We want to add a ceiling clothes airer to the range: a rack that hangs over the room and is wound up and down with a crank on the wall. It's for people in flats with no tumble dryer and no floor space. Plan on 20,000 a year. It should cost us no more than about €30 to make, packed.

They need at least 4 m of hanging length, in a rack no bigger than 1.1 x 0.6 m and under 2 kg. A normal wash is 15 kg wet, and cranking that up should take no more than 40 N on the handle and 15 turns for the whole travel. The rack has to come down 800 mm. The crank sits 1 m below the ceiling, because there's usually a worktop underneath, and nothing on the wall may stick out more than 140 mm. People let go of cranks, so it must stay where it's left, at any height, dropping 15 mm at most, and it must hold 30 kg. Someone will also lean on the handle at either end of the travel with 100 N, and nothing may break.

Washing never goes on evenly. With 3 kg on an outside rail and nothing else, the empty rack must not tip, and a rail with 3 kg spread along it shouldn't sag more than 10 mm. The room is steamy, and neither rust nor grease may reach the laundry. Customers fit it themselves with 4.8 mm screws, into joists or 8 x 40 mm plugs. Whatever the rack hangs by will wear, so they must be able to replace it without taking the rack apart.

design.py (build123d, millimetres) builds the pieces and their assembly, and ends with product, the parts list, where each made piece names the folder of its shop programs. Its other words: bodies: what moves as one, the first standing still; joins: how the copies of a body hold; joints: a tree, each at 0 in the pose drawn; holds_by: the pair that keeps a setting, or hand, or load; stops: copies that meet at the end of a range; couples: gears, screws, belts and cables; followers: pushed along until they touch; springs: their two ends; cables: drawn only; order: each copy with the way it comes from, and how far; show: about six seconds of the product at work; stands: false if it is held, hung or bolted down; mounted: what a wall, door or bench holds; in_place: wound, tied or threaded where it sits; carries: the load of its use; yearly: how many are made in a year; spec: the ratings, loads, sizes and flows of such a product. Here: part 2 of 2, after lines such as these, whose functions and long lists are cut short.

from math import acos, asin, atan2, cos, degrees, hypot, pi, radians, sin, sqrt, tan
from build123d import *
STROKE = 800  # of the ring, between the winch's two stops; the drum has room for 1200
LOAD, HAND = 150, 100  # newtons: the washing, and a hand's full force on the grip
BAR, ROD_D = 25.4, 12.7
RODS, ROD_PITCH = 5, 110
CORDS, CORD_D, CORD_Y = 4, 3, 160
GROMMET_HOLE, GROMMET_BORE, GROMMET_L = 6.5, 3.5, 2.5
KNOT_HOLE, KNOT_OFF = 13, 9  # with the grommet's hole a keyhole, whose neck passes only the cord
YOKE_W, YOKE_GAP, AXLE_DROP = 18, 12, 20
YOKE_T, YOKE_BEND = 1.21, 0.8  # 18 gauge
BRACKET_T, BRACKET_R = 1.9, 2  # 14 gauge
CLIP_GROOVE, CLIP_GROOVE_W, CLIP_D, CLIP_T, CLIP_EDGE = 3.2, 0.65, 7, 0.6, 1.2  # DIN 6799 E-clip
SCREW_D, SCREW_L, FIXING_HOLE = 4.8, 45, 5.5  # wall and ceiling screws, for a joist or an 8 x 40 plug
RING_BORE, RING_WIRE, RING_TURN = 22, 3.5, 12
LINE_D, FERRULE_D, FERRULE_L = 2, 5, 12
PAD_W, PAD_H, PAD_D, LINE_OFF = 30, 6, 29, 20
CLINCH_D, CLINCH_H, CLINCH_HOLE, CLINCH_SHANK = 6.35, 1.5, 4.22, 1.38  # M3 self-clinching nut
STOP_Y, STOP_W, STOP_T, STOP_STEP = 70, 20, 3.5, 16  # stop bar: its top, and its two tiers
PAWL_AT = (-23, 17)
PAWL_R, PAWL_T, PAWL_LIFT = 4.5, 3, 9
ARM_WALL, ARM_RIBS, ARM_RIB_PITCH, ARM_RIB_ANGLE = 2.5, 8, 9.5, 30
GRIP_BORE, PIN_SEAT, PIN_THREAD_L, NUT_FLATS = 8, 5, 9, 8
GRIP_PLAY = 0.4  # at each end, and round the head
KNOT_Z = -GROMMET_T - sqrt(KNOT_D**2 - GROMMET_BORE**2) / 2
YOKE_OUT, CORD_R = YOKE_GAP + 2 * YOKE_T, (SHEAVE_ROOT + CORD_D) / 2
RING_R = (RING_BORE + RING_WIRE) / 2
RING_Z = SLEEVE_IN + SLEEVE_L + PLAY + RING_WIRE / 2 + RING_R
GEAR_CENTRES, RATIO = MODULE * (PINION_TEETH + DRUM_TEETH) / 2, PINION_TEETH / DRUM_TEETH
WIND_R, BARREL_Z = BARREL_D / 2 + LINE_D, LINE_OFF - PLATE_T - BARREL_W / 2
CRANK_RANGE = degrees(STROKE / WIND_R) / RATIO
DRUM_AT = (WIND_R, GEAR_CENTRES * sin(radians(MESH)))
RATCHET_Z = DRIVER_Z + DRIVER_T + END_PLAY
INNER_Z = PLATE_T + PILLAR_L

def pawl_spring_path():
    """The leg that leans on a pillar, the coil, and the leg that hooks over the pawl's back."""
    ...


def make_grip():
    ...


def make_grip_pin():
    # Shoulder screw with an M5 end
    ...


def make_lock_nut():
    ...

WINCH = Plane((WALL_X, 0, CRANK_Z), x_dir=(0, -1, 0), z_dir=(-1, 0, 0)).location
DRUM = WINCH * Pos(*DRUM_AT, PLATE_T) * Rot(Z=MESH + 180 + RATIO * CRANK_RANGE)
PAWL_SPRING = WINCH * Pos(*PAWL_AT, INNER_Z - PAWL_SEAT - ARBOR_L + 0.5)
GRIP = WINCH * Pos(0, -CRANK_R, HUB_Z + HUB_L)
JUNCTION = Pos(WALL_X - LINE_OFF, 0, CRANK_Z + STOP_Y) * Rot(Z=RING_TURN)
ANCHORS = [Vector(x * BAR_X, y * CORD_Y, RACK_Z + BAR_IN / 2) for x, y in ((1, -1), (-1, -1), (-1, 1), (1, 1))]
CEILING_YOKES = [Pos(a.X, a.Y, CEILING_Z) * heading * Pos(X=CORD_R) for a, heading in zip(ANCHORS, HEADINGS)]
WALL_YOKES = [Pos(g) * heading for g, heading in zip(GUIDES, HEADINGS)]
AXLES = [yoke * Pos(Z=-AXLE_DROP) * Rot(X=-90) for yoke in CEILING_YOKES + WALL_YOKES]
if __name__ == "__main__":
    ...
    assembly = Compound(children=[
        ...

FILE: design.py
        GRIP * Pos(Z=GRIP_PLAY) * make_grip(),  # Grip-1
        GRIP * Pos(Z=-PIN_SEAT) * make_grip_pin(),  # Grip pin-1
        GRIP * Pos(Z=-PIN_SEAT - ARM_WALL) * Rot(X=180) * make_lock_nut(),  # Lock nut-1
    ])


def spot(place, *point):
    return list((place * Pos(*point)).position)


def way(place, *direction):
    return list((place * Pos(*direction)).position - place.position)


def copies(name, last, first=1):
    return [f"{name}-{i}" for i in range(first, last + 1)]

def made(name, material, finish, **more):
    return {name: {"folder": name.lower().replace(" ", "_"), "material": material, "finish": finish, **more}}


def put(names, source, travel):
    return {"put": [names] if isinstance(names, str) else names, "from": source, "travel": travel}


def cord(anchor, ceiling, wall):
    """From the ring over both sheaves to the knot in the bar."""
    hitch, side = spot(JUNCTION, 0, 0, RING_Z + RING_R + 2 * CORD_D), spot(wall, CORD_R, 0, -AXLE_DROP)
    tops = [spot(yoke, 0, 0, CORD_R - AXLE_DROP) for yoke in (wall, ceiling)]
    rise, run = (list((Vector(b) - Vector(a)).normalized()) for a, b in ((hitch, side), tops))
    return {"d": CORD_D, "finish": CORD, "through": [
        ["junction", hitch, rise], ["frame", side, rise], ["frame", tops[0], run], ["frame", tops[1], run],
        ["frame", spot(ceiling, -CORD_R, 0, -AXLE_DROP), DOWN], ["rack", spot(Pos(anchor), 0, 0, KNOT_Z), DOWN]]}


def cranked(angle):
    """The grip stays still in the hand, and the cords roll the sheaves."""
    return {"crank": angle, "grip": -angle, **{f"sheave {i}": -angle * RATIO * WIND_R / CORD_R for i in PULLEYS}}


def pulley_steps(i, axle):
    return [put(f"Sheave-{i}", DOWN, 30), put(axle, way(AXLES[i - 1], 0, 0, -1), 20)]


def bar_steps(bar, inward):
    return [{"put": [f"Side bar-{bar}"]}, put(copies("Rod retainer", RODS * bar, RODS * (bar - 1) + 1), [inward, 0, 0], 30),
            put(f"End cap-{2 * bar - 1}", [0, -inward, 0], 15), put(f"End cap-{2 * bar}", [0, inward, 0], 15)]


UP, DOWN, OUT, IN = [0, 0, 1], [0, 0, -1], [-1, 0, 0], [1, 0, 0]
PALE, WHITE, ZINC, CORD = "#b4b4b4 plastic", "#e6e6e6 plastic", "zinc steel", "#c4c4c4 plastic"
SHEET, HEADED, SINTERED = "steel DC01", "cold-heading steel C10C", "sintered steel"
BRAID, ROPE = {"material": "polyester", "finish": CORD}, {"material": "stainless steel 316", "finish": "stainless steel"}
CORNERS, PULLEYS = range(1, 5), range(1, 9)
PAY_OUT = -radians(WIND_R)  # the mean of the two layers
SHOW_ANGLE = 7 * 360

product = {
    "name": "Ceiling clothes airer with crank winch",
    "yearly": 20000,
    "pieces": {
        **made("Side bar", "aluminium 6063-T6", "#b4b4b4 paint"),
        **made("Rod", "mild steel S235", "#b4b4b4 paint"),
        **made("Rod retainer", "TPU", PALE),
        **made("End cap", "LDPE", PALE, flexible=True),  # only its fins and hollow plug bend
        **made("Grommet", "PA6", PALE),
        **made("Yoke", SHEET, "#5e5e5e paint"),
        **made("Sheave", "acetal (POM)", "#a0a0a0 plastic"),
        **made("Sheave rivet", HEADED, "blackened steel", set=True),  # black zinc, like the pin
        **made("Sheave pin", HEADED, "blackened steel"),
        **made("Wall bracket", SHEET, "#505050 paint"),
        **made("Stop sleeve", "TPU", WHITE),
        **made("Housing", "ABS", WHITE),
        **made("Base plate", SHEET, ZINC),
        **made("Inner plate", SHEET, ZINC),
        **made("Pillar", HEADED, ZINC, set=True),
        **made("Bush", "acetal (POM)", WHITE),
        **made("Drum", "PA6-GF30", "black plastic"),
        **made("Line guard", "acetal (POM)", WHITE),
        **made("Drum gear", SINTERED, "blackened steel"),
        **made("Stop bar", SINTERED, "blackened steel"),
        **made("Crank shaft", "bolt steel 23MnB4", ZINC),
        **made("Pinion", SINTERED, "blackened steel"),
        **made("Driver", SINTERED, "blackened steel"),
        **made("Lock spring", "spring steel", "blackened steel"),
        **made("Ratchet wheel", SINTERED, "blackened steel"),
        **made("Pawl", SINTERED, "blackened steel"),
        **made("Pawl pin", HEADED, ZINC, set=True),
        **made("Pawl spring", "stainless spring steel 301", "stainless steel"),
        **made("Crank", "zinc", "#e6e6e6 paint"),  # ZnAl4Cu1; so slim a hub would split in nylon
        **made("Grip", "ABS", WHITE),
        **made("Grip pin", HEADED, ZINC),
        "Wall screw": {"bought": f"TAPPING {SCREW_D}x{SCREW_L}"},
        "Ceiling screw": {"bought": f"TAPPING {SCREW_D}x{SCREW_L}"},
        "Pin clip": {"bought": f"DIN6799 {CLIP_GROOVE}"},
        "Ring": {"bought": f"welded round ring {RING_WIRE} x {RING_BORE}, proof load 800 N", "material": "steel", "finish": ZINC,
                 "grams": 6},
        "Frame screw, thread lock": {"bought": "ISO7380 M4x6"},
        "Housing screw": {"bought": "ISO7045 M3x6"},
        "Crank screw, thread lock": {"bought": "ISO7045 M4x8"},
        "Clinch nut": {"bought": "self-clinching nut M3 for 1.4 mm sheet and over", "material": "steel", "finish": ZINC, "grams": 0.4,
                       "threads": [{"male": False, "d": 3, "pitch": 0.5, "from": [0, 0, CLINCH_H], "to": [0, 0, -CLINCH_SHANK]}]},
        "Lock nut": {"bought": "ISO7040 M5"},
        "Yoke rivet": {"bought": f"RIVET 5x{BRACKET_T + YOKE_T:g}"},
        "Cord knot": {"bought": "braided polyester cord 3 mm, stopper knot", **BRAID, "grams": 0.3},
        "Cord hitch": {"bought": "braided polyester cord 3 mm, hitch", **BRAID, "grams": 0.6},
        "Winch line": {"bought": "wire rope 2 mm 7x19 with end stop", **ROPE, "grams": 17},
        "Line eye": {"bought": "wire rope 2 mm 7x19, eye with swaged ferrule and stop button", **ROPE, "grams": 4},
    },
    "bodies": {
        "frame": ["Base plate-1"],
        "rack": [*copies("Side bar", 2), *copies("Rod", RODS), *copies("Rod retainer", 2 * RODS),
                 *[copy for name in ("End cap", "Grommet", "Cord knot") for copy in copies(name, 4)]],
        "junction": ["Ring-1", "Cord hitch-1", "Line eye-1", "Stop sleeve-1"],
        "crank": ["Crank-1", "Crank screw, thread lock-1", "Grip pin-1", "Lock nut-1", "Crank shaft-1", "Driver-1",
                  "Pinion-1", "Lock spring-1"],
        "grip": ["Grip-1"],
        "drum": ["Drum-1", "Drum gear-1", "Winch line-1"],
        "ratchet": ["Ratchet wheel-1"],
        "pawl": ["Pawl-1"],
        **{f"sheave {i}": [f"Sheave-{i}"] for i in PULLEYS},
    },
    "joins": [
        *[[f"Rod retainer-{i + 1}", f"Side bar-{i // RODS + 1}", "snap"] for i in range(2 * RODS)],
        *[[f"Rod-{i % RODS + 1}", f"Rod retainer-{i + 1}", "press"] for i in range(2 * RODS)],
        *[[f"End cap-{i}", f"Side bar-{(i + 1) // 2}", "press"] for i in CORNERS],
        *[[f"Grommet-{i}", f"Side bar-{2 if a.X > 0 else 1}", "press"] for i, a in zip(CORNERS, ANCHORS)],
        *[[f"Sheave rivet-{i}", f"Yoke-{i + CORDS}", "stake"] for i in CORNERS],
        *[[pillar, "Base plate-1", "stake"] for pillar in copies("Pillar", 4)],
        ["Pawl pin-1", "Inner plate-1", "stake"],
        # The nuts hold by plate metal that flows into their groove and teeth, not by interference
        *[[nut, "Inner plate-1", "press"] for nut in copies("Clinch nut", 2)],
        ["Winch line-1", "Drum-1", "linked"], ["Line eye-1", "Ring-1", "linked"], ["Cord hitch-1", "Ring-1", "tie"],
        ["Stop sleeve-1", "Line eye-1", "press"],
    ],
    "joints": [
        {"name": "crank", "type": "hinge", "on": "frame", "moves": "crank", "at": spot(WINCH, 0, 0, INNER_Z), "axis": OUT,
         "range": [0, CRANK_RANGE], "holds_by": ["Lock spring-1", "Ratchet wheel-1"]},
        {"name": "grip", "type": "hinge", "on": "crank", "moves": "grip", "at": spot(GRIP, 0, 0, 0), "axis": OUT},
        {"name": "drum", "type": "hinge", "on": "frame", "moves": "drum", "at": spot(DRUM, 0, 0, BARREL_Z), "axis": OUT},
        # It turns only forwards, taken along by the lock spring while the crank lifts
        {"name": "ratchet", "type": "hinge", "on": "frame", "moves": "ratchet", "at": spot(WINCH, 0, 0, RATCHET_Z), "axis": IN,
         "holds_by": ["Pawl-1", "Ratchet wheel-1"]},
        {"name": "pawl", "type": "hinge", "on": "frame", "moves": "pawl", "at": spot(WINCH, *PAWL_AT, INNER_Z), "axis": OUT,
         "range": [-1, PAWL_LIFT]},  # the teeth lift it 6 degrees, and only its spring limits the rest
        {"name": "rack", "type": "cord", "on": "frame", "moves": "rack", "at": spot(CEILING_YOKES[0], -CORD_R, 0, -AXLE_DROP),
         "axis": DOWN, "range": [0, STROKE]},
        {"name": "junction", "type": "cord", "on": "frame", "moves": "junction", "at": spot(WALL_YOKES[1], CORD_R, 0, -AXLE_DROP),
         "axis": DOWN, "range": [-STROKE, 0]},
        *[{"name": f"sheave {i}", "type": "hinge", "on": "frame", "moves": f"sheave {i}", "at": spot(axle, 0, 0, 0),
           "axis": way(axle, 0, 0, 1)} for i, axle in zip(PULLEYS, AXLES)],
    ],
    "stops": [{"joint": "crank", "at": 0, "between": ["Line eye-1", "Stop bar-1"]},
              {"joint": "crank", "at": CRANK_RANGE, "between": ["Pinion-1", "Drum gear-1"]}],
    "couples": [
        {"follows": "drum", "drive": "crank", "ratio": -RATIO, "between": ["Drum gear-1", "Pinion-1"]},
        {"follows": "rack", "drive": "drum", "ratio": PAY_OUT, "drum": "Drum-1"},
        {"follows": "junction", "drive": "drum", "ratio": -PAY_OUT, "drum": "Drum-1"},
    ],
    "followers": [{"joint": "pawl", "between": ["Pawl-1", "Ratchet wheel-1"], "toward": -1}],
    "springs": [{"copy": "Pawl spring-1", "from": ["frame", spot(PAWL_SPRING, pawl_spring_path()[0] @ 0)],
                 "to": ["pawl", spot(PAWL_SPRING, pawl_spring_path()[-1] @ 1)]}],
    "cables": [
        *map(cord, ANCHORS, CEILING_YOKES, WALL_YOKES),
        {"d": LINE_D, "finish": "stainless steel", "through": [
            ["frame", spot(WINCH, 0, DRUM_AT[1], LINE_OFF), UP], ["frame", spot(JUNCTION, 0, 0, -STOP_T), UP],
            ["junction", spot(JUNCTION, 0, 0, 0), UP]]},
    ],

    "order": [
        {"group": "inner plate", "steps": [
            {"put": ["Pawl pin-1"]}, put("Pawl spring-1", OUT, 15), put("Pawl-1", OUT, 10), put("Inner plate-1", OUT, 10),
            put(copies("Clinch nut", 2), OUT, 10)]},
        # The spring is twisted open by its tangs to go on the hub
        {"group": "lock", "steps": [{"put": ["Ratchet wheel-1"]}, put("Lock spring-1", IN, 15)]},
        {"group": "drum", "steps": [
            {"put": ["Drum-1"]}, {"put": ["Winch line-1"], "in_place": "wound"}, put("Drum gear-1", IN, 15)]},
        {"group": "crank", "steps": [
            {"put": ["Crank-1"]}, put("Lock nut-1", IN, 10), put("Grip-1", OUT, 10), put("Grip pin-1", OUT, 70)]},
        # The rope comes with its eye swaged round the ring; the sleeve goes on over its end stop
        {"group": "junction", "steps": [
            {"put": ["Ring-1"]}, {"put": ["Line eye-1"], "in_place": "threaded"}, put("Stop sleeve-1", DOWN, 35)]},
        *[{"group": f"cord end {i}", "steps": [{"put": [f"Grommet-{i}"]}, {"put": [f"Cord knot-{i}"], "in_place": "tied"}]}
          for i in CORNERS],
        {"group": "wall guide", "steps": [{"put": ["Wall bracket-1"]}, *[step for i in CORNERS[::-1] for step in (
            put(f"Yoke-{i + CORDS}", DOWN, 10), put(f"Yoke rivet-{i}", UP, 10), *pulley_steps(i + CORDS, f"Sheave rivet-{i}"))]]},
        {"group": "right bar", "steps": bar_steps(2, -1)},
        {"group": "rack", "steps": [*bar_steps(1, 1), put(copies("Rod", RODS), IN, 30), put("@right bar", IN, 30)]},
        {"put": ["Base plate-1"]}, put(copies("Pillar", 4), OUT, 10), put("Bush-1", OUT, 10), put("@drum", OUT, 40),
        # Gears, shaft, lock and pawl are packed with lithium grease
        put("Pinion-1", OUT, 40), put("Crank shaft-1", OUT, 40), put("Driver-1", OUT, 60), put("@lock", OUT, 60),
        put("Bush-2", OUT, 40), put("Line guard-1", OUT, 40), put("Stop bar-1", OUT, 40), put("@inner plate", OUT, 50),
        put(copies("Frame screw, thread lock", 4), OUT, 20), put("@junction", UP, 20),
        put(copies("Wall screw", 6, 3), OUT, 80), put("Housing-1", OUT, 70), put(copies("Housing screw", 2), OUT, 20),
        put("@crank", OUT, 20), put("Crank screw, thread lock-1", OUT, 20),
        *[step for i in CORNERS for step in (
            put(f"Yoke-{i}", DOWN, 10), put(f"Ceiling screw-{i}", DOWN, 80),
            *pulley_steps(i, f"Sheave pin-{i}"), put(f"Pin clip-{i}", way(AXLES[i - 1], -1, 0, 0), 10))],
        put("@wall guide", OUT, 20), put(copies("Wall screw", 2), OUT, 50), put("@rack", DOWN, 50),
        *[{"put": [f"@cord end {i}"], "path": [[0, 0, -2 * GROMMET_L], [0, KNOT_OFF * a.Y / CORD_Y, 0], [0, 0, BAR]]}
          for i, a in zip(CORNERS, ANCHORS)],
        {"put": ["Cord hitch-1"], "in_place": "tied"},
    ],
    "show": [{"move": cranked(SHOW_ANGLE), "seconds": 3.2},
             {"move": {**cranked(0), "ratchet": SHOW_ANGLE}, "seconds": 3.2}],
    "carries": [{"on": copies("Rod", RODS), "newtons": LOAD}],
    "stands": False,
    "mounted": ["Base plate-1", "Wall bracket-1", *copies("Yoke", 4), *copies("Ceiling screw", 4), *copies("Wall screw", 6)],
    "spec": {"work": [{"drive": "crank", "by": "hand", "out": "rack", "travel": STROKE, "newtons": LOAD}],
             "loads": [{"joint": "crank", "newtons": HAND}]},
}
